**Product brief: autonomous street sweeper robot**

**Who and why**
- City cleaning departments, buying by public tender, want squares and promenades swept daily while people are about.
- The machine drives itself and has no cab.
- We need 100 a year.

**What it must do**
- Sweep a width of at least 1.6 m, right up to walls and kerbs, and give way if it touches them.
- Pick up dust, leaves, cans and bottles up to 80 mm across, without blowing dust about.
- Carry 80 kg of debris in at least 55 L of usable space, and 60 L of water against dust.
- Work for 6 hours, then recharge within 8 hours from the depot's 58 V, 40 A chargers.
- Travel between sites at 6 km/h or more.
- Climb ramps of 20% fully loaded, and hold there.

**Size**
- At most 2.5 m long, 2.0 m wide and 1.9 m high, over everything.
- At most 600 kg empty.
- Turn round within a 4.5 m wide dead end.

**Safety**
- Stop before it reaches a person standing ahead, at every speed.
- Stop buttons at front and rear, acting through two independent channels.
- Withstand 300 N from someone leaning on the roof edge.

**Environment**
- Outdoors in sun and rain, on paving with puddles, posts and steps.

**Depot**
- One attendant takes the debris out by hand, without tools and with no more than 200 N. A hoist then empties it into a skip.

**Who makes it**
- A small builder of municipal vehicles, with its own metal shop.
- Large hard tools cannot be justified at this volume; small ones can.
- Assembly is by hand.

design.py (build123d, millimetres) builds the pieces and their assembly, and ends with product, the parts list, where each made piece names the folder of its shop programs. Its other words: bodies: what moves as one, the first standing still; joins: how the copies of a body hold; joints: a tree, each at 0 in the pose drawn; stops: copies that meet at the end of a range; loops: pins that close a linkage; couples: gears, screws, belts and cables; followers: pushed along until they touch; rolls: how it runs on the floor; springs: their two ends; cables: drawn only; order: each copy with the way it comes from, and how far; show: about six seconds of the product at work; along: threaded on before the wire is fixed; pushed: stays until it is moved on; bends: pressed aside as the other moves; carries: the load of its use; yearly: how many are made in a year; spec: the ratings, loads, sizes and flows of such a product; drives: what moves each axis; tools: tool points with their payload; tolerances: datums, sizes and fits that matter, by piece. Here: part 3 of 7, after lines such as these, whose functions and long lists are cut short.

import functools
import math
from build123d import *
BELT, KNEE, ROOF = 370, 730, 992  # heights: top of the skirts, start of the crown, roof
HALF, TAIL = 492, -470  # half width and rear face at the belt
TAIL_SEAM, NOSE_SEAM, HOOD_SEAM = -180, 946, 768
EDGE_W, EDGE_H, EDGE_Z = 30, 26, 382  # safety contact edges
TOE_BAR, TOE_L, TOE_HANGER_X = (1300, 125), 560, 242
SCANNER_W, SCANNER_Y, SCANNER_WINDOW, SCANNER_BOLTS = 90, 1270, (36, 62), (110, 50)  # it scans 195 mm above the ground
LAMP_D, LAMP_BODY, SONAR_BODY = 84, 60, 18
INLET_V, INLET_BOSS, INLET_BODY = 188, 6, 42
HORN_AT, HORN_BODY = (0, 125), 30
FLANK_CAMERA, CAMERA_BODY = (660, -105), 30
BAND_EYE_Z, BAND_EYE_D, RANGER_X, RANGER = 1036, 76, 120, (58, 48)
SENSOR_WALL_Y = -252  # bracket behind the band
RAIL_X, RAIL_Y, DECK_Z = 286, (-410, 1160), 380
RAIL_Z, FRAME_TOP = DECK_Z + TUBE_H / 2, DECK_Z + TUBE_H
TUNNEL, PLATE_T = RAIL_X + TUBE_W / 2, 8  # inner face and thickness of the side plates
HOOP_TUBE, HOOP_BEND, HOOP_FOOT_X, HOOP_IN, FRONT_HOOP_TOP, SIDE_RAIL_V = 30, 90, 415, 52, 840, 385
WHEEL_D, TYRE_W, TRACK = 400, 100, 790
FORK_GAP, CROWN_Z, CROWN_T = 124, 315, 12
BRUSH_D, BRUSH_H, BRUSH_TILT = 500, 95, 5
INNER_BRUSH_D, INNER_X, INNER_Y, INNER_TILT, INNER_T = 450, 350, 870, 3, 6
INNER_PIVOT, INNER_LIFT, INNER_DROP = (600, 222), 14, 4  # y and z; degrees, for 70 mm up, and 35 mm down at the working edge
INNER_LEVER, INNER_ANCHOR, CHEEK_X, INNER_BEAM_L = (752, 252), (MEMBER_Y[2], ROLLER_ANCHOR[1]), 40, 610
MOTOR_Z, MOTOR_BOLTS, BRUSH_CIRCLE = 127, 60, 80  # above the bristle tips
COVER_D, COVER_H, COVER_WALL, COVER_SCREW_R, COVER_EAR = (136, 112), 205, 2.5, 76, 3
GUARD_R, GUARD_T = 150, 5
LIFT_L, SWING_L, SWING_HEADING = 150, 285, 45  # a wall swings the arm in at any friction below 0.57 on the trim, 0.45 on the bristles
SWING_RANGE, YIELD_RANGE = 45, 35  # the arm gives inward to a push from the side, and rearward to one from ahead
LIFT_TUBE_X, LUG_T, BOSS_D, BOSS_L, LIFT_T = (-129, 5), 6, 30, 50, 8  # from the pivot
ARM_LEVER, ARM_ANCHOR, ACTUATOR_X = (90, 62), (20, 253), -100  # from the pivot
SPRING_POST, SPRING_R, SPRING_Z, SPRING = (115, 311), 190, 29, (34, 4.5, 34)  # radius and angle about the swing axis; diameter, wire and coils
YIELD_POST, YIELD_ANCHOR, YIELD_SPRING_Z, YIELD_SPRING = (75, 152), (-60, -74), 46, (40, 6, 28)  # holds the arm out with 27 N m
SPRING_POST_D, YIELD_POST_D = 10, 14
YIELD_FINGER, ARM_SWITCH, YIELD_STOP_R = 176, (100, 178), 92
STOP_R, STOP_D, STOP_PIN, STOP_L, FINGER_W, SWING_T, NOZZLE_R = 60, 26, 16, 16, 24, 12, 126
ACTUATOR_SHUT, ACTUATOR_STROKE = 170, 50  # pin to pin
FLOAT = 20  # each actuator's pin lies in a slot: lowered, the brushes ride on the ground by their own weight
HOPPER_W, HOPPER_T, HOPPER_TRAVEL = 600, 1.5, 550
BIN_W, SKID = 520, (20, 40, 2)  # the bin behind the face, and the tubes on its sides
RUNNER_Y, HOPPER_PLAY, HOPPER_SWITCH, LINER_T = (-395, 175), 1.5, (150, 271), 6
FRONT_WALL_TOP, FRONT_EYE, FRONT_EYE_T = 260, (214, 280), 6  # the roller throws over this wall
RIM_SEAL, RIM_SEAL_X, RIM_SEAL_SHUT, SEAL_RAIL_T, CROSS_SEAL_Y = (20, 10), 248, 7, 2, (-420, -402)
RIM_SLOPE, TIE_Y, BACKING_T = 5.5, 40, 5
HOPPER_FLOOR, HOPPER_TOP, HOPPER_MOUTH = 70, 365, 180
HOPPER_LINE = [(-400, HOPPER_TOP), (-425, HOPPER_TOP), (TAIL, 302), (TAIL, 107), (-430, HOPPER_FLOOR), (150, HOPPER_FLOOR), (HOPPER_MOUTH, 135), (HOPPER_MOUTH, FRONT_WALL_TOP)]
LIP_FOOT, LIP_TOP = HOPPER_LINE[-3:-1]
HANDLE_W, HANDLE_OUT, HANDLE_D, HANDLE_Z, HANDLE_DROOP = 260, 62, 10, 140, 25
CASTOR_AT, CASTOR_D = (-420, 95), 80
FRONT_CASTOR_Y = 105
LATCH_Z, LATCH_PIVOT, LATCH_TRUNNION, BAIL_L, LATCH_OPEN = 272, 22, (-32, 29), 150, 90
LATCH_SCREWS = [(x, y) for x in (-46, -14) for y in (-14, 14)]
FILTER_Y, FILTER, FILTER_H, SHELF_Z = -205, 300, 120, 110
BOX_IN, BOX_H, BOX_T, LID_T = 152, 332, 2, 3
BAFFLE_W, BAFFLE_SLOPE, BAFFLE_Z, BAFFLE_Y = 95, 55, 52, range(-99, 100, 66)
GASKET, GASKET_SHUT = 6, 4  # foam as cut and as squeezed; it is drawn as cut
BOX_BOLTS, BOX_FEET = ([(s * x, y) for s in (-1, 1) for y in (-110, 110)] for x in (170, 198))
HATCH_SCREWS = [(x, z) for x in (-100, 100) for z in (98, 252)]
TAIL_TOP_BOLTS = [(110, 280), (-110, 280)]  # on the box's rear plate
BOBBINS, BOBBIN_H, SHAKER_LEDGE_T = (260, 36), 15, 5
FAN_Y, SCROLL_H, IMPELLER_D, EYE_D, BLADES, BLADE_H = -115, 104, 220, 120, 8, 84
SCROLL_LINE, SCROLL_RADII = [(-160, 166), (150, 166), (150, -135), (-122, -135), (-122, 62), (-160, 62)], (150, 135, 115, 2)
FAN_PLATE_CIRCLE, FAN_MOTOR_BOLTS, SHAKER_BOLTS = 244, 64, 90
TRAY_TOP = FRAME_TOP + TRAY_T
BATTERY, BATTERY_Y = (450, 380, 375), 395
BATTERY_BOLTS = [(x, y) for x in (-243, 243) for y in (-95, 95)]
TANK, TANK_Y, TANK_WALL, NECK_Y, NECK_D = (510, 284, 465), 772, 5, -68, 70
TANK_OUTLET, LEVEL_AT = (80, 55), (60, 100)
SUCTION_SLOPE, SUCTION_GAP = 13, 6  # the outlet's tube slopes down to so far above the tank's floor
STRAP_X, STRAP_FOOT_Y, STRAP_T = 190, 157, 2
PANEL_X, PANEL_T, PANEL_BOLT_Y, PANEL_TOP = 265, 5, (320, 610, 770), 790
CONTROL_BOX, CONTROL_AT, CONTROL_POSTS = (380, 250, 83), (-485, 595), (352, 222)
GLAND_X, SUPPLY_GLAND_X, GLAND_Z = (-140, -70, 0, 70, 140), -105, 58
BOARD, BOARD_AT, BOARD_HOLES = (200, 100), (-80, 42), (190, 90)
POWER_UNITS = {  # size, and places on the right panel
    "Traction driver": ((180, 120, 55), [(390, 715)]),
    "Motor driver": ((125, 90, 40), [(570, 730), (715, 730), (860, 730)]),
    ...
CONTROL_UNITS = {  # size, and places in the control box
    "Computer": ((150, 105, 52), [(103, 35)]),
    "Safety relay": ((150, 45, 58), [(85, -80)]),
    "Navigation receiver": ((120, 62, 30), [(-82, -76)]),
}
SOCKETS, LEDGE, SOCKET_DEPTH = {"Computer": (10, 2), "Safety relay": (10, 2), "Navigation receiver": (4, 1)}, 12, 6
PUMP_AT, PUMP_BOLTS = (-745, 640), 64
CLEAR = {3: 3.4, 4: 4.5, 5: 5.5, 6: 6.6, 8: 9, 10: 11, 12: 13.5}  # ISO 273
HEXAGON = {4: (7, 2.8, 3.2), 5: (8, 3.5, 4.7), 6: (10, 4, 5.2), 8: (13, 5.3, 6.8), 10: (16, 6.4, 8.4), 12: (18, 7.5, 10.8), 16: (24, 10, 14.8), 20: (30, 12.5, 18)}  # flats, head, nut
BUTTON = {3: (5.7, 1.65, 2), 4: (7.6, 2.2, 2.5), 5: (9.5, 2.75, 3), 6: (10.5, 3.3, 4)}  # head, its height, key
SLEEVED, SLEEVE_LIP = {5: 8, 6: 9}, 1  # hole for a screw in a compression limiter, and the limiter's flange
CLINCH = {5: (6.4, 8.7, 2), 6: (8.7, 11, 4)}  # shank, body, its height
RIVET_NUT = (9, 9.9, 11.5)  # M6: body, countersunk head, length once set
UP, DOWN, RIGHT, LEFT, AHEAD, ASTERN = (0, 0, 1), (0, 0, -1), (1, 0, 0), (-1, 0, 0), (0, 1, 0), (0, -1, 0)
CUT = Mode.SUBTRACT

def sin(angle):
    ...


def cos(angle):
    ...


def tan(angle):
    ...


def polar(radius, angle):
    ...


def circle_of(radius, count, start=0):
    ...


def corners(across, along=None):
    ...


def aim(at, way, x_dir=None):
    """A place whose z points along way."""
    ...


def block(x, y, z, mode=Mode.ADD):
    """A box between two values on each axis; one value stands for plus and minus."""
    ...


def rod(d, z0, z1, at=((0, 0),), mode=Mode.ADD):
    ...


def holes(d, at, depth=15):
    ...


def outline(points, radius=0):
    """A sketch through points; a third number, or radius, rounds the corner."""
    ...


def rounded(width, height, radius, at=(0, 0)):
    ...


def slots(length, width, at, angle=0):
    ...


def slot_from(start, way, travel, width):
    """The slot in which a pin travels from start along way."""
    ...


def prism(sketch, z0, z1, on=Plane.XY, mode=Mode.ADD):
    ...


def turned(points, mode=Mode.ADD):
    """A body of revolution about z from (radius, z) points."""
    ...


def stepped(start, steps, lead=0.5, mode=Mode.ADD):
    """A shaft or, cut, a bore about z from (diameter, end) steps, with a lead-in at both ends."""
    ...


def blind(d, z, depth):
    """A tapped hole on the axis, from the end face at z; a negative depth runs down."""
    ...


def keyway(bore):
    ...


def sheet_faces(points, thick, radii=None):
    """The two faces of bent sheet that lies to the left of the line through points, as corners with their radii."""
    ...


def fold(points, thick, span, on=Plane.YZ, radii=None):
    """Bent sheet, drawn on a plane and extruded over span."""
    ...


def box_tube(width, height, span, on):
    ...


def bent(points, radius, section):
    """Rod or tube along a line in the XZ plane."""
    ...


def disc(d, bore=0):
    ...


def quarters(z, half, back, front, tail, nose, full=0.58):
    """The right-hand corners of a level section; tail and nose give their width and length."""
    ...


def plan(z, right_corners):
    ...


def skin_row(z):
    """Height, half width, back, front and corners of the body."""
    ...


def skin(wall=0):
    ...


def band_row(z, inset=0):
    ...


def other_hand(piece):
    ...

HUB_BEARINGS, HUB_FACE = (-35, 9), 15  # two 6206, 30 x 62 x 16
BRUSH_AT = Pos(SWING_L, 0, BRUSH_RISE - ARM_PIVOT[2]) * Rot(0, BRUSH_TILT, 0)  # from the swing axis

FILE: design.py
LIFT_Z = BOSS_D / 2  # underside of the lift plate above the pivot
BUSH_GAP, PIN_COLLAR = 1.2, 12  # a bush's flange with its play; the swing pin's collar, which is welded into the yield plate
YIELD_BOSS_Z = LIFT_Z - 2
COLLAR_Z = YIELD_BOSS_Z - BUSH_GAP - PIN_COLLAR
YIELD_Z, SWING_TOP = COLLAR_Z + (PIN_COLLAR - LIFT_T) / 2, -2  # underside of the yield plate, and top of the swing arm
SWING_AXIS = Pos(0, LIFT_L)
SWING_AT = SWING_AXIS * Rot(0, 0, 90 - SWING_HEADING)
COVER_SCREWS, NOZZLE_AT = circle_of(COVER_SCREW_R, 4, 45), Rot(0, 0, SWING_HEADING) * Pos(NOZZLE_R, 0)


def about_swing(radius, angle):
    return SWING_AXIS * Pos(polar(radius, angle))


def stops_at(radius, first, last):
    """The stops that touch a finger at the first angle on its clockwise side, and one at the last on its other side."""
    beside = math.degrees(math.asin((FINGER_W + STOP_D) / 2 / radius))
    return [about_swing(radius, first - beside), about_swing(radius, last + beside)]


STOP_SPOTS = stops_at(STOP_R, 270 - SWING_HEADING, 270 - SWING_HEADING + SWING_RANGE)
YIELD_STOPS = stops_at(YIELD_STOP_R, SPRING_POST[1] - YIELD_RANGE, YIELD_FINGER)[::-1]
SPRING_ENDS = [(place * Pos(0, 0, SPRING_Z)).position for place in (about_swing(*SPRING_POST), SWING_AT * Pos(SPRING_R, 0))]
YIELD_ENDS = [(place * Pos(0, 0, YIELD_SPRING_Z)).position for place in (Pos(YIELD_ANCHOR), about_swing(*YIELD_POST))]


def make_lift_plate():
    inner, (x, y) = LIFT_TUBE_X[0] + 14, YIELD_ANCHOR
    heel = [(inner, -10, 3), (x - 24, -10, 6), (x - 14, y - 14, 10), (x + 14, y - 14, 10), (x + 24, -10, 6), (-18, -10, 3)]
    with BuildPart() as plate:
        prism(outline(heel + [(-18, 22, 10), (2, 50, 20), (28, LIFT_L - 10, 28), (28, LIFT_L + 24, 24), (inner, LIFT_L + 24, 12)]), 0, LIFT_T)
        holes(BOSS_D + 0.3, [SWING_AXIS])
        holes(STOP_PIN + 0.2, YIELD_STOPS)
        holes(YIELD_POST_D + 0.2, [YIELD_ANCHOR])
        holes(12.2, [about_swing(*ARM_SWITCH)])
    return plate.part


def make_yield_plate():
    """Drawn about the swing axis. It carries the swing arm's stops and spring, and turns back with the arm; its finger then leaves the arm switch."""
    with BuildPart() as plate:
        with BuildSketch():
            Circle(STOP_R + 15)
            add(outline([(0, 0), *(polar(150, a) for a in (YIELD_POST[1], 200, 250, SPRING_POST[1]))]), mode=Mode.INTERSECT)
            Circle(26)
            for reach, angle in (SPRING_POST, YIELD_POST, (ARM_SWITCH[0] + 2, YIELD_FINGER)):
                add(slot_from((0, 0), polar(1, angle), reach, FINGER_W))
            with Locations(polar(*YIELD_POST)):
                Circle(YIELD_POST_D / 2 + LIFT_T)
        extrude(amount=LIFT_T)
        holes(25.2, [(0, 0)])
        holes(STOP_PIN + 0.2, [SWING_AXIS.inverse() * spot for spot in STOP_SPOTS])
        holes(SPRING_POST_D + 0.2, [polar(*SPRING_POST)])
        holes(YIELD_POST_D + 0.2, [polar(*YIELD_POST)])
    return plate.part


def bushed_tube(length):
    with BuildPart() as tube:
        stepped(0, [(BOSS_D, length)])
        stepped(0, [(18, length)], mode=CUT)
    return tube.part


def make_lift_tube():
    return bushed_tube(LIFT_TUBE_X[1] - LIFT_TUBE_X[0])


def make_swing_boss():
    return bushed_tube(BOSS_L)


LUG_X = (LIFT_TUBE_X[0] - 1.3 - LUG_T, LIFT_TUBE_X[1] + 1.3)


def make_lift_pin():
    length = LUG_X[1] + LUG_T - LUG_X[0]
    with BuildPart() as pin:
        stepped(-4, [(22, 0), (15.95, length)], 1)
        blind(8, length, -18)
    return pin.part


def make_swing_pin():
    """Its upper half turns in the lift plate's boss, and the swing arm turns on its lower half."""
    journal = BOSS_L + 2 * BUSH_GAP
    with BuildPart() as pin:
        stepped(-journal, [(15.95, 0), (25, PIN_COLLAR), (15.95, PIN_COLLAR + journal)], 1)
        blind(8, -journal, 18)
        blind(8, PIN_COLLAR + journal, -18)
    return pin.part


def make_lift_lever():
    """The actuator pulls on the head of its slot."""
    x, y = ARM_LEVER[0], ARM_LEVER[1] - LIFT_Z - LIFT_T
    with BuildPart() as lever:
        prism(outline([(0, 0), (x + 28, 0), (x + 10, y + 13, 12), (x - 14, y + 13, 12), (0, 10)]), -4, 4)
        prism(slot_from((x, y), Vector(ARM_LEVER) - Vector(ARM_ANCHOR), FLOAT, 10.2), -4, 4, mode=CUT)
    return lever.part


def make_stop_pin():
    """The rubber sleeve is pushed on over its barb."""
    with BuildPart() as pin:
        stepped(-STOP_L - 2.5, [(STOP_PIN + 2, -STOP_L), (STOP_PIN, LIFT_T)], 1.2)
    return pin.part


def spring_post(d, height, wire):
    """The spring's hook lies in the groove, at z = 0."""
    groove = math.ceil(wire + 1) / 2
    with BuildPart() as post:
        stepped(-height, [(d, -groove), (d - 3, groove), (d, groove + 4)])
    return post.part


def make_short_spring_post():
    return spring_post(SPRING_POST_D, SPRING_Z - YIELD_Z, SPRING[1])


def make_long_spring_post():
    return spring_post(SPRING_POST_D, SPRING_Z - SWING_TOP + LIFT_T, SPRING[1])


def make_yield_anchor():
    return spring_post(YIELD_POST_D, YIELD_SPRING_Z - LIFT_Z, YIELD_SPRING[1])


def make_yield_post():
    return spring_post(YIELD_POST_D, YIELD_SPRING_Z - YIELD_Z, YIELD_SPRING[1])


def extension_spring(ends, post, d, wire, coils):
    """It has a full loop at each end, and lies between the middles of its posts along x; the coils are a ribbed tube"""
    length, loop = (ends[1] - ends[0]).length, (d - wire) / 2
    eye = loop - (wire + post - 3) / 2
    coil = eye + loop - 1
    with BuildPart() as spring:
        ribs = [(d / 2 - 0.4 * wire * (k % 2), coil + (length - 2 * coil) * k / (2 * coils)) for k in range(2 * coils + 1)]
        revolve(outline([(x, r) for r, x in ribs] + [(length - coil, loop - wire / 2), (coil, loop - wire / 2)]), Axis.X)
        for x, s in ((0, 1), (length, -1)):
            block((x + s * coil, x + s * (coil + 2)), loop, 1)
            revolve(Pos(x + s * eye + loop, 0) * (Plane.XZ * outline(circle_of(wire / 2, 8))), Axis((x + s * eye, 0, 0), UP))
    return spring.part


def make_arm_spring():
    """147 N at rest and 385 N at the stop: 740 MPa in the loops, 390 in the coils."""
    return extension_spring(SPRING_ENDS, SPRING_POST_D, *SPRING)


def make_yield_spring():
    """415 N at rest and 750 N at the stop: 720 MPa in the loops, 380 in the coils."""
    return extension_spring(YIELD_ENDS, YIELD_POST_D, *YIELD_SPRING)


def make_swing_arm():
    """The web of the arm's T section, drawn upright from the swing axis; its foot stands on the guard disc."""
    heel, toe = [tuple((BRUSH_AT * Pos(x, 0, MOTOR_Z)).position)[::2] for x in (-108, -72)]
    top, under = SWING_TOP - LIFT_T, SWING_TOP - 28
    with BuildPart() as arm:
        prism(outline([(BOSS_D / 2, top), (BOSS_D / 2, under), (heel[0] + 4, under, 14), heel, toe, (toe[0] + 6, top, 18)]), -SWING_T / 2, SWING_T / 2)
    return arm.part


def make_swing_tail():
    """The arm's flange, which rings the boss and runs on between the stops."""
    w = FINGER_W / 2
    half = [(-STOP_R - 8, w, 5), (-32, w, 10), (-16, 28, 20), (SPRING_R + 14, 13, 10)]
    with BuildPart() as tail:
        prism(outline(half + [(x, -y, r) for x, y, r in half[::-1]]), -LIFT_T, 0)
        holes(BOSS_D + 0.3, [(0, 0)])
        holes(SPRING_POST_D + 0.2, [(SPRING_R, 0)])
    return tail.part


def make_guard_disc():
    with BuildPart() as guard:
        with BuildSketch():
            Circle(GUARD_R)
            add(outline([(-116, -22, 8), (-62, -66, 30), (-20, -160), (160, -160), (160, 160), (-20, 160), (-62, 66, 30), (-116, 22, 8)]), mode=Mode.INTERSECT)
        extrude(amount=GUARD_T)
        holes(50.3, [(0, 0)])
        holes(CLEAR[6], corners(MOTOR_BOLTS))
        holes(5, COVER_SCREWS)
        holes(10.2, [NOZZLE_AT])
    return guard.part


def make_guard_trim():
    """Slippery edging that is clipped on the guard disc's rim; it slides along a wall with a friction of about 0.25."""
    r, t = GUARD_R, GUARD_T / 2
    half = [(r, t), (r - 9, t), (r - 9, t + 2), (r + 7, t + 4, 5)]
    with BuildPart() as trim:
        revolve(Rot(0, 0, -90) * (Plane.XZ * outline(half + [(p[0], -p[1], *p[2:]) for p in half[::-1]])), Axis.Z, 180)
    return trim.part


COVER_TAPER = (COVER_D[0] - COVER_D[1]) / 2 / COVER_H
COVER_LEAD_AT = aim((125 * COVER_TAPER - COVER_D[0] / 2, 0, 125), (-1, 0, COVER_TAPER))


def cover_cone(inset):
    low, high = (d / 2 - inset for d in COVER_D)
    with BuildPart() as cone:
        turned([(0, 0), (low, 0), (high, COVER_H - inset, 6 - inset), (0, COVER_H - inset)])
    return cone.part


def make_motor_cover():
    with BuildPart() as cover:
        add(cover_cone(0))
        with BuildSketch(), PolarLocations(COVER_SCREW_R - 5, 4, 45):  # ears
            SlotOverall(26, 16)
        extrude(amount=COVER_EAR)
        add(cover_cone(COVER_WALL), mode=CUT)
        holes(SLEEVED[5], COVER_SCREWS, 5)
        holes(12, [COVER_LEAD_AT])  # cable
    return cover.part


def make_brush_motor():
    with BuildPart() as motor:
        prism(rounded(78, 78, 10), -62, 0)
        rod(50, 0, 4)
        stepped(-186, [(66, -172), (78, -164), (74, -62)], 2)
        block((-46, -30), 12, (-137, -113))
        rod(25.1, -41, 4, mode=CUT)
        rod(6, -14, 0, corners(MOTOR_BOLTS), CUT)
    return motor.part


def make_brush_hub():
    with BuildPart() as hub:
        stepped(-6, [(39.8, 0), (100, 10), (42, 22)])
        stepped(-6, [(20, 22)], mode=CUT)
        keyway(20)
        holes(6, circle_of(BRUSH_CIRCLE / 2, 4, 45))
    return hub.part


def make_disc_brush(d):
    """A moulded disc with a cone of bristles, their tips on z = 0; each tuft is one solid"""
    tip, top = d / 2, d / 2 - 119
    with BuildPart() as brush:
        turned([(top - 34, BRUSH_H - 16), (tip - 75, 0), (tip, 0), (tip - 62, 38), (top - 2, BRUSH_H - 16)])
        with BuildSketch(), PolarLocations(0, 40):
            add(outline([(top - 8, 0.3), (top - 8, -0.3), (tip + 2, -2.2), (tip + 2, 2.2)]))
        extrude(amount=BRUSH_H, mode=CUT)
        turned([(20, BRUSH_H), (20, BRUSH_H - 10), (top - 50, BRUSH_H - 10), (top - 42, BRUSH_H - 18), (top, BRUSH_H - 18), (top, BRUSH_H, 5)])
        holes(CLEAR[6], [(*p, BRUSH_H) for p in circle_of(BRUSH_CIRCLE / 2, 4, 45)])
    return brush.part


# The inner brushes stand on one frame, which is drawn about its pivot
INNER_AT = Pos(0, INNER_Y - INNER_PIVOT[0], INNER_BRUSH_D / 2 * sin(INNER_TILT) - INNER_PIVOT[1]) * Rot(-INNER_TILT, 0, 0)
INNER_BEAM_AT = INNER_AT * Pos(0, -25, MOTOR_Z + HOOP_TUBE / 2)


def make_inner_bracket():
    """The motor's plate, under the beam's end."""
    with BuildPart() as bracket:
        prism(outline([(-120, -44), (44, -44), (44, 44), (-44, 44), (-120, -4)], 8), 0, INNER_T)
        holes(50.3, [(0, 0)])
        holes(CLEAR[6], corners(MOTOR_BOLTS))
    return bracket.part


def make_inner_beam():
    with BuildPart() as beam:
        box_tube(HOOP_TUBE, HOOP_TUBE, (-INNER_BEAM_L / 2, INNER_BEAM_L / 2), Plane.YZ)
    return beam.part


def make_inner_cheek():
    """Two of these join the pivot's tube to the beam; the actuator pulls on the head of the left one's slot."""
    (_, y, z), eye = INNER_BEAM_AT.position, Vector(INNER_LEVER) - Vector(INNER_PIVOT)
    head = [(eye.X + 24, eye.Y + 2, 30), (eye.X - 4, eye.Y + 18, 10), (eye.X - 40, eye.Y - 34, 15)]
    with BuildPart() as cheek:
        prism(outline([(-25, -22, 20), (40, -26, 60), (y - 26, z - 24, 20), (y + 26, z - 26, 10), (y + 26, z + 26, 10), *head, (-25, 32, 20)]), -4, 4)
        holes(BOSS_D + 0.3, [(0, 0)])
        prism(rounded(HOOP_TUBE + 0.4, HOOP_TUBE + 0.4, 4), -4, 4, Pos(y, z) * Rot(0, 0, -INNER_TILT), CUT)
        prism(slot_from(eye, Vector(INNER_LEVER) - Vector(INNER_ANCHOR), FLOAT, 10.2), -4, 4, mode=CUT)
    return cheek.part


def actuator_eye(depth):
    """A clevis about z = 0, whose slot runs to that depth."""
    holes(10.1, [aim((0, 0, 0), AHEAD)], 20)
    block(20, 4.2, (-math.copysign(14, depth), depth), CUT)


def make_actuator():
    """About its rear pin, which lies along y; the rod points along z and the motor lies toward -x."""
    with BuildPart() as case:
        rod(26, -12, 28)
        prism(slots(82, 44, [(-19, 0)]), 28, 56)
        rod(34, 56, 122)
        rod(37, 122, 134)
        rod(35, 56, 118, [(-38, 0)])
        rod(26.2, 40, 134, mode=CUT)
        actuator_eye(21)
    return case.part


def make_actuator_rod():
    with BuildPart() as ram:
        stepped(42 - ACTUATOR_SHUT, [(26, 12)], 1.5)
        actuator_eye(-FLOAT - 18)
    return ram.part


def make_nozzle():
    """It hangs from z = 0; its tip throws a flat fan along x, which lands 70 mm ahead of the bristles"""
    tip = aim((0, 0, -11), (sin(60), 0, -cos(60)))
    with BuildPart() as nozzle:
        stepped(-16, [(10, 14), (7, 30)], 1)
        prism(hexagon(14), -5, 0)
        rod(7, 0, 14, [tip])
        rod(4, -13, 30, mode=CUT)
        rod(1.2, 0, 14, [tip], CUT)
    return nozzle.part


# ======== Hopper, about the centre line of its floor, below the rear axle

HOPPER_SECTION = [(y, z - HOPPER_FLOOR) for y, z in HOPPER_LINE]
HOPPER_IN = BIN_W / 2 - HOPPER_T
LATCH_AT = aim((0, TAIL, LATCH_Z - HOPPER_FLOOR), ASTERN, UP)
LIP_SLOPE = math.degrees(math.atan2(LIP_TOP[1] - LIP_FOOT[1], LIP_TOP[0] - LIP_FOOT[0]))
LIP_AT = Pos(0, LIP_FOOT[0]) * Rot(0, 0, 180) * Rot(180 - LIP_SLOPE, 0, 0) * Pos(0, 14)
HANDLE_LINE = [(-HANDLE_W / 2, -10), (-HANDLE_W / 2, HANDLE_OUT), (HANDLE_W / 2, HANDLE_OUT), (HANDLE_W / 2, -10)]
RIM_Y = -395  # from here the sides slope down, so that the hopper can settle on its rear wheels as it is drawn
RIM_AT = Pos(0, RIM_Y, HOPPER_TOP - HOPPER_FLOOR) * Rot(-RIM_SLOPE, 0, 0)


def handle_slots(depth, thick):
    """Cuts the ways of the handle's legs through a plate that lies so deep behind the hopper's face."""
    z = HANDLE_Z - HOPPER_FLOOR + (depth + thick / 2) * tan(HANDLE_DROOP)
    length = (HANDLE_D + 0.05) / cos(HANDLE_DROOP) + thick * tan(HANDLE_DROOP)
    prism(slots(length, HANDLE_D + 0.05, [(s * HANDLE_W / 2, z) for s in (1, -1)], 90), -TAIL - 10, -TAIL + 5, Plane.XZ, CUT)


def make_hopper_pan():
    with BuildPart() as pan:
        fold(HOPPER_SECTION, HOPPER_T, HOPPER_W / 2)
        for s in (1, -1):  # the floor is as wide as the bin
            block((s * (BIN_W / 2 + 2), s * HOPPER_W), (RIM_Y, 200), (-1, 100), CUT)
            block((s * BIN_W / 2, s * HOPPER_W), (LIP_FOOT[0] - 20, 200), (-1, HOPPER_TOP), CUT)
        holes(CLEAR[5], [LATCH_AT * Pos(p) for p in LATCH_SCREWS])
        handle_slots(0, HOPPER_T)
    return pan.part


def make_hopper_backing():
    """Spreads the pull of handle and latch over the rear wall"""
    half = [(HANDLE_W / 2 + 22, 112, 6), (HANDLE_W / 2 + 22, 166, 6), (40, 166, 15), (40, 296, 6)]
    line = [(x, z - HOPPER_FLOOR, r) for x, z, r in half + [(-x, z, r) for x, z, r in half[::-1]]]
    with BuildPart() as backing:
        prism(outline(line), -TAIL - HOPPER_T - BACKING_T, -TAIL - HOPPER_T, Plane.XZ)
        holes(5, [LATCH_AT * Pos(p) for p in LATCH_SCREWS])
        handle_slots(HOPPER_T, BACKING_T)
    return backing.part


@functools.cache
def make_right_hopper_side():
    rim, inside = HOPPER_MOUTH - RIM_Y, sheet_faces(HOPPER_SECTION, HOPPER_T)[1]
    rear, front = [tuple((RIM_AT * Pos(0, y, -8)).position)[1:] for y in (-3, rim)]
    with BuildPart() as side:
        prism(outline([rear, (rear[0], inside[0][1]), *inside[1:], (HOPPER_MOUTH, inside[-1][1] + 2), (HOPPER_MOUTH, front[1] - 6), front]), 0, HOPPER_T, Plane.YZ)
        fold([(HOPPER_T, -8), (HOPPER_T, 0), (-22, 0)], HOPPER_T, (-rim, 0), RIM_AT * Location(Plane.XZ))
        holes(16.3, [aim((0, y, CASTOR_AT[1] - HOPPER_FLOOR), RIGHT) for y in (CASTOR_AT[0], FRONT_CASTOR_Y)])
    return side.part


def make_left_hopper_side():
    return other_hand(make_right_hopper_side())


def make_hopper_tie():
    with BuildPart() as tie:
        fold([(0, -22), (0, 0), (-30, 0)], HOPPER_T, HOPPER_IN - HOPPER_T)
    return tie.part


def make_hopper_handle():
    with BuildPart() as handle:
        bent(HANDLE_LINE, 25, disc(HANDLE_D))
    return handle.part


def make_hopper_skid():
    """A tube on the bin's side, which slides on the runner's liner"""
    w, h, t = SKID
    with BuildPart() as skid:
        prism(rounded(w, h, 2 * t, (w / 2, 0)) - rounded(w - 2 * t, h - 2 * t, t, (w / 2, 0)), -RUNNER_Y[1], 20 - RUNNER_Y[0], Plane.XZ)
    return skid.part

def make_hopper_eye():
    """Stands on the face's slope, to hoist and tip the hopper by; drawn from the slope's top, with x along the machine."""
    (y0, z0), (y1, z1) = HOPPER_LINE[1:3]
    slope = lambda drop: ((y1 - y0) * drop / (z0 - z1), -drop)
    with BuildPart() as eye:
        prism(outline([slope(3), slope(48), (-43, -30, 12), (-43, -3, 10)]), -4, 4)
        holes(11, [(-29, -17)])
    return eye.part


def make_front_eye():
    """In a corner of the front wall. On all four eyes the hopper hangs level; it is tipped by paying out the front pair"""
    side = HOPPER_IN - FRONT_EYE[0]
    with BuildPart() as eye:
        prism(outline([(side, -90), (side, 20), (-20, 20, 15), (-20, -50, 15), (20, -90, 8)]), 0, FRONT_EYE_T)
        holes(20, [(0, 0)])
    return eye.part


def castor_axle(half):
    """It runs through the bin, with a shoulder for a wheel at each end."""
    with BuildPart() as axle:
        stepped(-half - 22.4, [(11.9, -half), (16, half), (11.9, half + 22.4)])
        for s in (1, -1):
            blind(6, s * (half + 22.4), -s * 13)
    return axle.part


CASTOR_SEATS = [(HOPPER_W / 2 + 3, *CASTOR_AT), (BIN_W / 2 + 5, FRONT_CASTOR_Y, CASTOR_AT[1])]


def make_rear_castor_axle():
    return castor_axle(CASTOR_SEATS[0][0])


def make_front_castor_axle():
    return castor_axle(CASTOR_SEATS[1][0])


def make_hopper_wheel():
    with BuildPart() as wheel:
        turned([(6, 0), (13, 0), (14, 6), (28, 6), (29, 0), (CASTOR_D / 2, 0, 4), (CASTOR_D / 2, 22, 4), (29, 22), (28, 16), (14, 16), (13, 22), (6, 22)])
    return wheel.part


def make_hopper_seal():
    with BuildPart() as seal:
        block(270, CROSS_SEAL_Y, (-18, 0))
    return seal.part


SEAL_SPAN = (CROSS_SEAL_Y[1] - RIM_Y, (HOPPER_MOUTH - RIM_Y - 1) / cos(RIM_SLOPE))  # along the rim


def make_seal_web():
    """Hangs from the deck over the bin's sloping rim, and shuts the suction off from the runner's channel"""
    rear, front = [tuple((RIM_AT * Pos(0, y, RIM_SEAL_SHUT + SEAL_RAIL_T)).position)[1:] for y in SEAL_SPAN]
    deck = DECK_Z - 3 - HOPPER_FLOOR
    with BuildPart() as web:
        prism(outline([rear, front, (front[0], deck), (rear[0], deck)]), 0, SEAL_RAIL_T)
    return web.part


def make_seal_ledge():
    with BuildPart() as ledge:
        block(RIM_SEAL[0] / 2 + 2, SEAL_SPAN, (0, SEAL_RAIL_T))
    return ledge.part


def make_rim_seal():
    """The rim rises against it in the last 15 mm of the hopper's way in"""
    with BuildPart() as seal:
        block(RIM_SEAL[0] / 2, SEAL_SPAN, (-RIM_SEAL[1], 0))
    return seal.part


def make_hopper_buffer():
    """The latch draws the hopper's tail up against two of these"""
    with BuildPart() as buffer:
        prism(rounded(25, 25, 3, (0, -412)), HOPPER_TOP - DECK_Z + 3, 0)
    return buffer.part


def make_latch_base():
    """The latch is drawn with x upward and z out of the hopper's face."""
    with BuildPart() as base:
        prism(rounded(68, 42, 4, (-22, 0)), 0, 3)
        prism(outline([(-9, 0), (11, 0), (9, LATCH_PIVOT + 9, 8), (-9, LATCH_PIVOT + 9, 8)]), -8, 8, Plane.XZ)
        block(20, 5.2, (3, 40), CUT)
        block((-55, -47), 5, (0, 13))  # the lever's rest
        rod(6, -9, 9, [aim((0, 0, LATCH_PIVOT), AHEAD)])
        holes(CLEAR[5], LATCH_SCREWS)
    return base.part


LATCH_TANG = (-134, -57), 4, (21, 30)


def make_latch_lever():
    with BuildPart() as lever:
        prism(outline([(8, 14, 7), (8, 30, 7), (-24, 38, 8), (-40, 38, 8), (-50, 30), (-58, 30), (-58, 13), (-8, 13)]), -5, 5, Plane.XZ)
        block(*LATCH_TANG)
        holes(6.1, [aim((0, 0, LATCH_PIVOT), AHEAD)])
        holes(10.1, [aim((LATCH_TRUNNION[0], 0, LATCH_TRUNNION[1]), AHEAD)])
    return lever.part


def make_latch_grip():
    with BuildPart() as grip:
        prism(outline([(-58, 6), (-58, -6), (-128, -6, 3), (-128, -15, 3), (-138, -15, 3), (-138, 15, 3), (-128, 15, 3), (-128, 6, 3)]), 19, 32)
        block(*LATCH_TANG, CUT)
    return grip.part


def make_latch_bail():
    """About its trunnion, which lies along x."""
    with BuildPart() as bail:
        bent([(-23, -16), (-23, BAIL_L), (23, BAIL_L), (23, -16)], 8, disc(6))
        prism(disc(10), -30, 30, Plane.YZ)
        for z in (-10, 4.5):
            for x in (-23, 23):
                prism(Pos(x, 0) * hexagon(10), z, z + 5.5)
    return bail.part


# ======== Filter box, about the middle of its foot, and fan

HATCH_AT = Pos(0, -BOX_IN - 4) * Rot(90, 0, 0)
FAN_PLATE_SPOTS = circle_of(FAN_PLATE_CIRCLE / 2, 3, 20)
FILTER_Z, SHAKER_BAR_T = SHELF_Z + GASKET_SHUT, 8
HATCH_Z = FILTER_Z + FILTER_H / 2 + 1


def make_filter_box_side():
    with BuildPart() as side:
        fold([(BOX_IN + 30, BOX_H), (BOX_IN, BOX_H), (BOX_IN, 0), (BOX_IN + 58, 0)], BOX_T, BOX_IN, Plane.XZ)
        holes(7.5, BOX_FEET[2:])
        holes(CLINCH[6][0], [(*p, BOX_H) for p in BOX_BOLTS[2:]])
    return side.part


def make_filter_box_front():
    with BuildPart() as front:
        prism(rounded(2 * BOX_IN + 10, BOX_H, 2, (0, BOX_H / 2)), 0, BOX_T)
        holes(12.3, [(-90, BOX_H - 45)])
    return front.part


def make_filter_box_rear():
    with BuildPart() as rear:
        prism(rounded(2 * BOX_IN + 40, BOX_H, 4, (0, BOX_H / 2)), 0, 4)
        prism(rounded(FILTER + 3, FILTER_H + 6, 2, (0, HATCH_Z)), 0, 4, mode=CUT)
        holes(CLINCH[6][0], HATCH_SCREWS + TAIL_TOP_BOLTS)
    return rear.part


def make_filter_shelf():
    with BuildPart() as shelf:
        prism(rounded(2 * BOX_IN, 2 * BOX_IN, 1), 0, BOX_T)
        prism(rounded(FILTER - 28, FILTER - 28, 10), 0, BOX_T, mode=CUT)
    return shelf.part


def make_filter_gasket():
    """Soft foam on the shelf; the shaker bar holds the filter down on it."""
    with BuildPart() as gasket:
        prism(rounded(FILTER - 2, FILTER - 2, 4) - rounded(FILTER - 24, FILTER - 24, 10), 0, GASKET)
    return gasket.part


def make_baffle():
    """One slat of the louvre under the filter. Leaves strike its underside; shaken dust slides off it into the hopper."""
    with BuildPart() as baffle:
        block(BOX_IN, BAFFLE_W / 2, (0, BOX_T))
    return baffle.part


def make_shaker_bar():
    """It hangs on rubber bobbins, clear of the walls, and shakes the filter on its foam."""
    with BuildPart() as bar:
        prism(rounded(2 * BOX_IN - 6, 60, 4), 0, SHAKER_BAR_T)
        holes(6, circle_of(SHAKER_BOLTS / 2, 2) + corners(*BOBBINS))
    return bar.part


def make_shaker_ledge():
    with BuildPart() as ledge:
        prism(outline([(BOX_IN, -32), (BOX_IN, 32), (BOBBINS[0] / 2 - 14, 32, 6), (BOBBINS[0] / 2 - 14, -32, 6)]), 0, SHAKER_LEDGE_T)
        holes(CLEAR[6], corners(*BOBBINS)[2:])
    return ledge.part


def make_bobbin():
    with BuildPart() as bobbin:
        stepped(-7, [(6, 0), (20, BOBBIN_H)])
        rod(6, BOBBIN_H - 8, BOBBIN_H, mode=CUT)
    return bobbin.part


def make_filter():
    w = FILTER / 2
    pleats = [(k * (w - 12) / 14, 4 + (FILTER_H - 24) * (k % 2)) for k in range(-14, 15)]
    with BuildPart() as element:
        block(w, w, (0, FILTER_H))
        chamfer(element.edges().filter_by(Plane.XY), 3)  # leads it in under the bar and over the foam
        block(w - 12, w - 12, (0, FILTER_H), CUT)
        prism(outline(pleats + [(x, z + 10) for x, z in pleats[::-1]]), 12 - w, w - 12, Plane.XZ)  # one pleat in four
        for x in (-110, 110):  # pull tabs, which the hatch bears on
            block((x - 15, x + 15), (-w, -BOX_IN - 4 - GASKET_SHUT), (50, 70))
    return element.part


def make_shaker():
    with BuildPart() as shaker:
        prism(rounded(110, 50, 6), 0, 8)
        rod(60, -42, 42, [aim((0, 0, 35), AHEAD)])
        rod(54, -68, 68, [aim((0, 0, 35), AHEAD)])
        holes(CLEAR[6], circle_of(SHAKER_BOLTS / 2, 2))
    return shaker.part


def make_filter_hatch():
    with BuildPart() as hatch:
        prism(rounded(FILTER + 36, 180, 8, (0, HATCH_Z)), 0, BOX_T)
        holes(7, HATCH_SCREWS)
    return hatch.part


def make_hatch_gasket():
    with BuildPart() as gasket:
        prism(rounded(FILTER + 36, 180, 8, (0, HATCH_Z)), 0, GASKET)
        prism(rounded(FILTER + 4, FILTER_H + 8, 3, (0, HATCH_Z)), 0, GASKET, mode=CUT)
        holes(9.6, HATCH_SCREWS)  # grip the spacers
    return gasket.part


def make_lid_gasket():
    with BuildPart() as gasket:
        prism(rounded(2 * BOX_IN + 60, 2 * BOX_IN + 18, 4), 0, GASKET)
        prism(rounded(2 * BOX_IN, 2 * BOX_IN - 10, 4), 0, GASKET, mode=CUT)
        holes(9.6, BOX_BOLTS)
    return gasket.part


def make_filter_lid():
    eye = FAN_Y - FILTER_Y
    with BuildPart() as lid:
        prism(outline([(-BOX_IN - 30, -BOX_IN - 10), (BOX_IN + 30, -BOX_IN - 10), (BOX_IN + 30, eye + 176, 150), (-BOX_IN - 30, eye + 176)], 6), 0, LID_T)
        holes(EYE_D - 6, [(0, eye)])
        holes(7.5, BOX_BOLTS)
    return lid.part


def make_fan_scroll():
    with BuildPart() as scroll:
        fold(SCROLL_LINE, BOX_T, (0, SCROLL_H), Plane.XY, SCROLL_RADII)
    return scroll.part


def make_fan_top():
    with BuildPart() as top:
        prism(outline([(-166, 174, 4), (158, 174, 156), (158, -143, 141), (-130, -143, 121), (-130, 54, 4), (-166, 54, 4)]), 0, LID_T)
        holes(IMPELLER_D + 4, [(0, 0)])
        holes(CLINCH[6][0], FAN_PLATE_SPOTS)
    return top.part


OUTLET_AT = aim((SCROLL_LINE[0][0], (SCROLL_LINE[0][1] + SCROLL_LINE[-1][1]) / 2, SCROLL_H / 2), LEFT, UP)


def make_outlet_plate():
    with BuildPart() as plate:
        prism(rounded(SCROLL_H, 116, 1), 0, BOX_T)
        for x in range(-39, 40, 13):  # a grille keeps fingers from the impeller
            prism(slots(2 * round(math.sqrt(42**2 - x**2)) + 10, 10, [(x, 0)], 90), 0, BOX_T, mode=CUT)
    return plate.part


def make_outlet_spigot():
    with BuildPart() as spigot:
        prism(disc(100, 96), 0, 50)
    return spigot.part


def make_exhaust_hose():
    with BuildPart() as hose:
        bent([(0, 0), (0, 112), (-170, 112), (-170, 225)], 84, disc(104, 100))
    return hose.part


def make_hose_clip():
    with BuildPart() as clip:
        prism(disc(105.6, 104), 0, 12)
        block((52.5, 62), 11, (0, 12))
    return clip.part


def make_fan_motor_plate():
    with BuildPart() as plate:
        prism(disc(262, 50.3), 0, LID_T)
        holes(CLEAR[6], FAN_PLATE_SPOTS + corners(FAN_MOTOR_BOLTS))
    return plate.part


def make_fan_motor():
    with BuildPart() as motor:
        stepped(-84, [(100, -74), (116, 0), (50, 3)], 1)
        with BuildSketch(Plane.XY.offset(-70)), PolarLocations(59, 24):
            Rectangle(8, 3)
        extrude(amount=62)
        block((50, 80), 16, (-60, -26))
        rod(19.1, -41, 3, mode=CUT)
        rod(6, -12, 0, corners(FAN_MOTOR_BOLTS), CUT)
    return motor.part


def make_impeller():
    blade = outline([(EYE_D / 2 + 1, 0), (IMPELLER_D / 2 - 1, 0), (IMPELLER_D / 2 - 1, BLADE_H), (36, BLADE_H)])
    with BuildPart() as impeller:
        prism(disc(IMPELLER_D), BLADE_H, BLADE_H + BOX_T)
        for k in range(BLADES):
            prism(blade, -BOX_T / 2, BOX_T / 2, Rot(0, 0, 360 * k / BLADES) * Rot(90, 0, 0))
        prism(disc(IMPELLER_D, EYE_D), -BOX_T, 0)
        stepped(BLADE_H - 22, [(30, BLADE_H), (44, BLADE_H + 7)])
        stepped(BLADE_H - 22, [(14, BLADE_H + 7)], mode=CUT)
        keyway(14)
    return impeller.part


# ======== Battery, water and electrics


def make_battery():
    """With hood, hood bearers and tank off, it slides 260 mm forward on the tray and is hoisted out by its eyes."""
    w, l, h = BATTERY
    with BuildPart() as battery:
        prism(rounded(w, l, 8), 0, h - 20)
        prism(rounded(w + 4, l + 4, 10), h - 20, h)
        prism(rounded(w + 62, 270, 6), 0, 5)
        holes(10, BATTERY_BOLTS)
        rod(24, h, h + 16, [(170, -60), (170, 0), (-170, 0)])  # plus, minus, and the socket for management
        for y in (-150, 150):
            prism(Pos(0, h + 16) * disc(44, 24), y - 4, y + 4, Plane.XZ)
    return battery.part


def tank_body(inset):
    w, l, h = TANK
    with BuildPart() as body:
        block(w / 2 - inset, l / 2 - inset, (inset, h - inset))
        fillet(body.edges(), 30 - inset)
        rod(NECK_D - 2 * inset, h - 20, NECK_TOP - inset, [(0, NECK_Y)])
        fillet(body.edges().filter_by(GeomType.CIRCLE).sort_by_distance((0, NECK_Y, h - inset))[0], 6 + inset)
        rod(80 + 2 * inset, -w, w, [aim((0, s * (l / 2 + 30), h * k / 3), RIGHT) for s in (1, -1) for k in (1, 2)], CUT)  # stiffening grooves
    return body.part


NECK_TOP = ROOF + 16 - TRAY_TOP


def make_water_tank():
    with BuildPart() as tank:
        add(tank_body(0))
        add(tank_body(TANK_WALL), mode=CUT)
        holes(NECK_D - 14, [(0, NECK_Y, NECK_TOP)])
        holes(24, [aim((-TANK[0] / 2, *at), RIGHT) for at in (TANK_OUTLET, LEVEL_AT)])
    return tank.part


def make_tank_cap():
    with BuildPart() as cap:
        stepped(-14, [(NECK_D + 12, 6)], 2)
        rod(NECK_D - 2, -14, 0, mode=CUT)
        rod(8, -14, 6, circle_of(NECK_D / 2 + 8, 12), CUT)
        holes(1.5, [(0, 0)])  # vent
    return cap.part


def make_tank_strap():
    """One half; two are bolted together over the tank."""
    side, top = TANK[1] / 2, TANK[2] + GASKET_SHUT
    with BuildPart() as strap:
        fold([(0, top + 26), (0, top), (side, top), (side, 0), (STRAP_FOOT_Y + 10, 0)], STRAP_T, 15, radii=(STRAP_T, 30, STRAP_T))
        holes(CLEAR[6], [(0, STRAP_FOOT_Y), aim((0, 0, top + 15), AHEAD)], 6)
    return strap.part


def make_tank_pad():
    with BuildPart() as pad:
        prism(rounded(30, 200, 3), 0, GASKET)
    return pad.part


def make_tank_bush():
    """The strainer squeezes it by a sixth against the tank's wall."""
    with BuildPart() as bush:
        turned([(8.8, 2), (16, 2), (16, 0), (12.4, 0), (12.4, -8), (11, -10), (8.8, -10)])
    return bush.part


def make_strainer():
    """Its suction tube slopes down into the tank and is cut off level over the floor; x points down."""
    tube = aim((0, 0, -14), (sin(SUCTION_SLOPE), 0, -cos(SUCTION_SLOPE)))
    with BuildPart() as strainer:
        stepped(-15, [(19, -12), (18, 0), (30, 8), (20, 26), (9, 42)], 1)
        rod(9, -3, 230, [tube])
        block((TANK_OUTLET[1] - TANK_WALL - SUCTION_GAP, 80), 10, (-260, -100), CUT)
        rod(6, -14, 42, mode=CUT)
        rod(7, -3, 230, [tube], CUT)
    return strainer.part


def make_pump():
    with BuildPart() as pump:
        prism(rounded(80, 70, 6), 0, 4)
        rod(52, -45, 45, [aim((0, 0, 29), AHEAD)])
        prism(rounded(58, 54, 10, (0, 30)), 45, 90, Plane.XZ)
        rod(9, 0, 16, [aim((x, -90, 32), ASTERN) for x in (-18, 0, 18)])
        holes(CLEAR[5], circle_of(PUMP_BOLTS / 2, 2), 5)
    return pump.part


def unit_screws(units):
    return [(x + s * (size[0] / 2 - 6), y) for size, spots in units.values() for x, y in spots for s in (1, -1)]


def make_unit(size):
    """A cased electrical unit on its mounting flange; the larger ones are finned."""
    l, w, h = size
    with BuildPart() as unit:
        prism(rounded(l, w, 4), 0, 3)
        prism(rounded(l - 26, w, 4), 3, h)
        if w >= 80:
            with BuildSketch(Plane.XY.offset(h - 7)), GridLocations(10, 0, (l - 40) // 10, 1):
                Rectangle(5, w)
            extrude(amount=7, mode=CUT)
        holes(CLEAR[5], circle_of(l / 2 - 6, 2), 4)
    return unit.part


def sockets(unit):
    (columns, rows), width = SOCKETS[unit], CONTROL_UNITS[unit][0][1]
    return [(12 * (k - (columns - 1) / 2), 9 + 13 * row - width / 2) for row in range(rows) for k in range(columns)]


def make_control_unit(name):
    """A unit whose keyed sockets stand on a ledge that faces the lid."""
    length, width, height = size = CONTROL_UNITS[name][0]
    with BuildPart() as unit:
        add(make_unit(size))
        block(length, (-width, 31 - width / 2), (height - LEDGE, height), CUT)
        with Locations(*sockets(name)):
            block(4.5, 4, (height - LEDGE - SOCKET_DEPTH, height), CUT)
            block(1.5, (4, 5.5), (height - LEDGE - SOCKET_DEPTH, height), CUT)
    return unit.part


def electrics_panel(front, tapped, small=()):
    """Drawn for the right side, about the foot of its outer face."""
    with BuildPart() as panel:
        fold([(-PANEL_T, PANEL_TOP - FRAME_TOP), (-PANEL_T, 0), (TUNNEL - PANEL_X - 4, 0)], PANEL_T, (-front, -290), Plane.XZ)
        for d, spots in ((5, tapped), (3, small)):
            for y, z in spots:
                holes(d, [aim((0, y, z - FRAME_TOP), RIGHT)], PANEL_T + 1)
        holes(7.5, [(RAIL_X - PANEL_X, y) for y in PANEL_BOLT_Y])
    return panel.part


def make_power_panel():
    return electrics_panel(932, unit_screws(POWER_UNITS))


BOARD_POSTS = [(BOARD_AT[0] + x, BOARD_AT[1] + y) for x, y in corners(*BOARD_HOLES)]
BOX_SCREWS = unit_screws(CONTROL_UNITS) + corners(*CONTROL_POSTS)
PUMP_SCREWS = [(PUMP_AT[0] + s * PUMP_BOLTS / 2, PUMP_AT[1]) for s in (1, -1)]
GLANDS = [aim((x, s * CONTROL_BOX[1] / 2, GLAND_Z), (0, s, 0)) for s, row in ((1, GLAND_X), (-1, GLAND_X[1:] + GLAND_X[:1])) for x in row]
GLANDS += [aim((CONTROL_BOX[0] / 2, -38, GLAND_Z), RIGHT), aim((SUPPLY_GLAND_X, CONTROL_BOX[1] / 2, GLAND_Z), AHEAD)]


def make_control_panel():
    in_box = lambda spots: [(-CONTROL_AT[0] - x, CONTROL_AT[1] + y) for x, y in spots]
    return other_hand(electrics_panel(800, in_box(BOX_SCREWS) + [(-x, y) for x, y in PUMP_SCREWS], in_box(BOARD_POSTS)))


def make_control_box():
    l, w, h = CONTROL_BOX[0] / 2, CONTROL_BOX[1] / 2, CONTROL_BOX[2]
    with BuildPart() as box:
        fold([(-w, h), (-w, 0), (w, 0), (w, h)], 2, l - 5)
        fold([(-l, h), (-l, 0), (l, 0), (l, h)], 2, w - 5, Plane.XZ)
        for s in (1, -1):  # the walls close up; the sealant in the corners is left out
            block(l - 2.3, (s * (w - 2), s * w), (6, h))
            block((s * (l - 2), s * l), w - 2.3, (6, h))
        holes(CLEAR[5], BOX_SCREWS)
        holes(CLEAR[3], BOARD_POSTS)
        holes(20.3, GLANDS, 4)
    return box.part


def make_control_lid():
    with BuildPart() as lid:
        prism(rounded(CONTROL_BOX[0] + 6, CONTROL_BOX[1] + 6, 5), 0, 2)
        holes(CLEAR[5], corners(*CONTROL_POSTS))
    return lid.part


def make_control_gasket():
    with BuildPart() as gasket:
        prism(rounded(CONTROL_BOX[0] + 6, CONTROL_BOX[1] + 6, 5), 0, GASKET)
        prism(rounded(CONTROL_BOX[0] - 14, CONTROL_BOX[1] - 14, 2), 0, GASKET, mode=CUT)
    return gasket.part


def make_body_controller():
    with BuildPart() as board:
        prism(rounded(*BOARD, 3), 0, 1.6)
        holes(3.2, corners(*BOARD_HOLES))
    return board.part


# ======== Lamps, sensors and buttons; each seats on its panel at z = 0


def make_lamp():
    with BuildPart() as lamp:
        turned([(0, -32), (LAMP_BODY / 2 - 2, -32), (LAMP_BODY / 2, -30), (LAMP_BODY / 2, 0), (LAMP_D / 2, 0), (LAMP_D / 2 - 1, 8, 4), (31, 8), (31, 3), (0, 3)])
    return lamp.part


def make_lens():
    with BuildPart() as lens:
        turned([(0, 3), (31, 3), (31, 8), (16, 13, 40), (0, 13)])
    return lens.part


def make_sonar():
    with BuildPart() as sonar:
        turned([(0, -22), (SONAR_BODY / 2, -22), (SONAR_BODY / 2, 0), (12, 0), (11, 2.5), (8, 2.5), (8, 1.5), (0, 1.5)])
    return sonar.part


def make_camera(d=44):
    with BuildPart() as camera:
        turned([(0, -34), (CAMERA_BODY / 2, -34), (CAMERA_BODY / 2, 0), (d / 2, 0), (d / 2, 8, 3), (11, 8), (10, 5), (6, 8, 6), (0, 8)])
    return camera.part


BAND_REACH = SENSOR_WALL_Y - band_row(BAND_EYE_Z)[2]


def make_rear_camera():
    r = BAND_EYE_D / 2
    with BuildPart() as camera:
        turned([(0, -22), (CAMERA_BODY / 2, -22), (CAMERA_BODY / 2, 0), (r, 0), (r, BAND_REACH + 7, 3), (r - 8, BAND_REACH + 7), (r - 11, BAND_REACH), (18, BAND_REACH), (11, BAND_REACH + 7, 12), (0, BAND_REACH + 7)])
    return camera.part


def make_ranger():
    with BuildPart() as ranger:
        rod(CAMERA_BODY, -22, 0)
        prism(rounded(*RANGER, 5), 0, BAND_REACH + 2)
        prism(rounded(RANGER[0] - 10, RANGER[1] - 10, 2), BAND_REACH - 1, BAND_REACH + 2, mode=CUT)
        rod(12, 0, BAND_REACH + 1)
    return ranger.part


def make_ground_lidar():
    """It scans the half sphere ahead of the nose, and finds low obstacles and steps down from 65 mm ahead of the toe strip"""
    with BuildPart() as lidar:
        turned([(0, -22), (CAMERA_BODY / 2, -22), (CAMERA_BODY / 2, 0), (30, 0), (30, 36, 3), (23, 36), (23, 62, 22), (0, 62)])
    return lidar.part


def make_safety_scanner():
    low, high = SCANNER_WINDOW
    with BuildPart() as scanner:
        prism(rounded(SCANNER_BOLTS[0] + 16, SCANNER_BOLTS[1] + 16, 6), 0, 5)
        prism(rounded(SCANNER_W, SCANNER_W, 16), 0, low)
        turned([(0, low), (36, low), (36, high), (42, high), (42, high + 16, 5), (0, high + 16)])
        rod(14, 0, 14, [aim((-SCANNER_W / 2, 0, 20), LEFT)])  # M12 socket
        holes(CLEAR[5], corners(*SCANNER_BOLTS))
    return scanner.part


def make_charging_inlet():
    with BuildPart() as inlet:
        rod(INLET_BODY, -30, 0)
        prism(rounded(57, 57, 4), 0, 4)
        prism(rounded(51, 51, 3), 4, 8)  # spring flap
    return inlet.part


def make_key_switch():
    with BuildPart() as switch:
        stepped(-38, [(19, 0), (26, 4)], 1)
        block(1, 5, (0, 4), CUT)
    return switch.part


def make_stop_button():
    with BuildPart() as button:
        stepped(-47, [(20, -16), (22, 0), (30, 11)])
    return button.part


def make_stop_head():
    with BuildPart() as head:
        turned([(0, 11), (10, 11), (10, 17), (20, 18), (20, 27, 4), (0, 30)])
    return head.part


def make_proximity_switch(nose=0):
    with BuildPart() as switch:
        stepped(-32, [(12, 0), (17, 2)])
        rod(12, 0, 2 + nose)
    return switch.part


def make_level_switch():
    with BuildPart() as switch:
        stepped(-30, [(16, -15), (19, -12), (18, 0), (30, 14)], 1)
    return switch.part


def make_horn():
    with BuildPart() as horn:
        turned([(0, -34), (HORN_BODY / 2, -34), (HORN_BODY / 2, 0), (22, 0), (22, 10, 3), (0, 10)])
        rod(4, 4, 10, circle_of(10, 6) + [(0, 0)], CUT)
    return horn.part


def make_antenna():
    with BuildPart() as antenna:
        turned([(0, -16), (8, -16), (8, 0), (38, 0), (35, 22, 12), (0, 22)])
    return antenna.part


def make_contact_strip():
    """It wraps the bumper from flank to flank"""
    low, high = EDGE_Z - EDGE_W / 2, EDGE_Z + EDGE_W / 2
    z, half, back, front, tail, nose = skin_row(EDGE_Z)
    with BuildPart() as strip:
        prism(plan(0, quarters(z, half + EDGE_H, back - EDGE_H, front + EDGE_H, tail, (nose[0] + EDGE_H, nose[1] + EDGE_H))), low, high)
        chamfer(strip.edges().filter_by(Plane.XY), 7)
        add(skin(), mode=CUT)
        block(600, (NOSE_SEAM + 50, 1400), (low, high), Mode.INTERSECT)
    return strip.part


def make_toe_strip():
    w = EDGE_W / 2
    with BuildPart() as strip:
        prism(outline([(0, -w), (0, w), (EDGE_H, w - 4, 9), (EDGE_H, 4 - w, 9)]), -TOE_L / 2, TOE_L / 2, Plane.YZ)
    return strip.part


# ======== Standard parts


@functools.cache
def make_ring(d, bore, height):
    with BuildPart() as ring:
        prism(disc(d, bore), 0, height)
    return ring.part


def spacer(d, bore, length):
    with BuildPart() as sleeve:
        stepped(0, [(d, length)], 0.4)
        stepped(0, [(bore, length)], 0.4, CUT)
    return sleeve.part


def make_hub_spacer():
    return spacer(38, 30.5, HUB_BEARINGS[1] - HUB_BEARINGS[0] - 16)


def make_axle_sleeve():
    return spacer(28, 20.5, 72)


def make_axle_spacer():
    return spacer(28, 20.5, (FORK_GAP - TYRE_W) / 2)


def hexagon(flats):
    with BuildSketch() as sketch:
        RegularPolygon(flats / 2, 6, major_radius=False)
    return sketch.sketch


@functools.cache
def make_bolt(d, length):
    flats, head, _ = HEXAGON[d]
    with BuildPart() as bolt:
        prism(hexagon(flats), 0, head)
        rod(d, -length, 0)
    return bolt.part


@functools.cache
def make_button_screw(d, length):
    across, head, key = BUTTON[d]
    with BuildPart() as screw:
        turned([(0, -length), (d / 2, -length), (d / 2, 0), (across / 2, 0), (across / 2, 0.2 * head), (0.4 * across, 0.65 * head), (0.24 * across, head), (0, head)])
        prism(hexagon(key), 0.3 * head, head, mode=CUT)
    return screw.part


@functools.cache
def make_thumb_screw(length):
    with BuildPart() as screw:
        stepped(-length, [(6, 0), (24, 5)])
        prism(outline([polar(11.4 - 0.6 * (k % 2), 7.5 * k) for k in range(48)]), -length, 5, mode=Mode.INTERSECT)
    return screw.part


@functools.cache
def make_nut(d, locking=True):
    flats, _, height = HEXAGON[d]
    with BuildPart() as nut:
        prism(hexagon(flats), 0, height)
        if locking:
            rod(0.9 * flats, height, height + 0.3 * d)
        holes(d, [(0, 0)], 30)
    return nut.part


@functools.cache
def make_panel_nut(d):
    with BuildPart() as nut:
        rod(d + 10, 0, 5)
        rod(3, 0, 5, circle_of(d / 2 + 5, 4), CUT)
        holes(d, [(0, 0)])
    return nut.part


@functools.cache
def make_pin(d, z0, z1):
    with BuildPart() as pin:
        stepped(z0, [(d, z1)])
    return pin.part


def make_key(width, height, length):
    with BuildPart() as key:
        prism(slots(length, width, [(0, 0)], 90), 0, height, Plane.YZ)
    return key.part


def make_clevis_pin():
    with BuildPart() as pin:
        stepped(-31, [(10, -27.25), (8, -26.2), (10, 0), (15, 3)])
    return pin.part


def make_e_clip():
    with BuildPart() as clip:
        prism(disc(16, 8), 0, 1)
        block((0, 9), 3.4, 2, CUT)
    return clip.part


def make_rivet_nut():
    """The collar that folds up behind the wall is left out"""
    body, head, length = RIVET_NUT
    with BuildPart() as nut:
        turned([(3.6, 0), (head / 2, 0), (body / 2, (body - head) / 2), (body / 2, -length), (3, -length), (3, 6.5 - length), (3.6, 6.5 - length)])
    return nut.part


def make_weld_nut():
    with BuildPart() as nut:
        prism(hexagon(14), 0, 5.7)
        rod(10.4, -0.8, 0)
        holes(8, [(0, 0)])
    return nut.part


def make_grommet(hole, bore, wall):
    lip = hole / 2 + (hole - bore) / 2
    with BuildPart() as grommet:
        turned([(bore / 2, 2), (lip, 2, 0.8), (lip, 0), (hole / 2, 0), (hole / 2, -wall), (lip, -wall), (lip, -wall - 2, 0.8), (bore / 2, -wall - 2)])
    return grommet.part


def make_clinch_nut(d):
    shank, across, height = CLINCH[d]
    with BuildPart() as nut:
        rod(shank, -0.9, 0)
        rod(across, 0, height)
        holes(d, [(0, 0)])
    return nut.part


@functools.cache
def make_standoff(d, length, stud):
    with BuildPart() as post:
        prism(hexagon(1.7 * d), 0, length)
        rod(d, -stud, 0)
        rod(d, length - min(2.5 * d, length - 2), length, mode=CUT)
    return post.part


@functools.cache
def make_gland(d):
    with BuildPart() as gland:
        stepped(-9, [(d, 0), (d + 1, 16)], 1)
        prism(hexagon(d + 4), 0, 5)
        holes(d - 5, [(0, 0)], 20)
    return gland.part
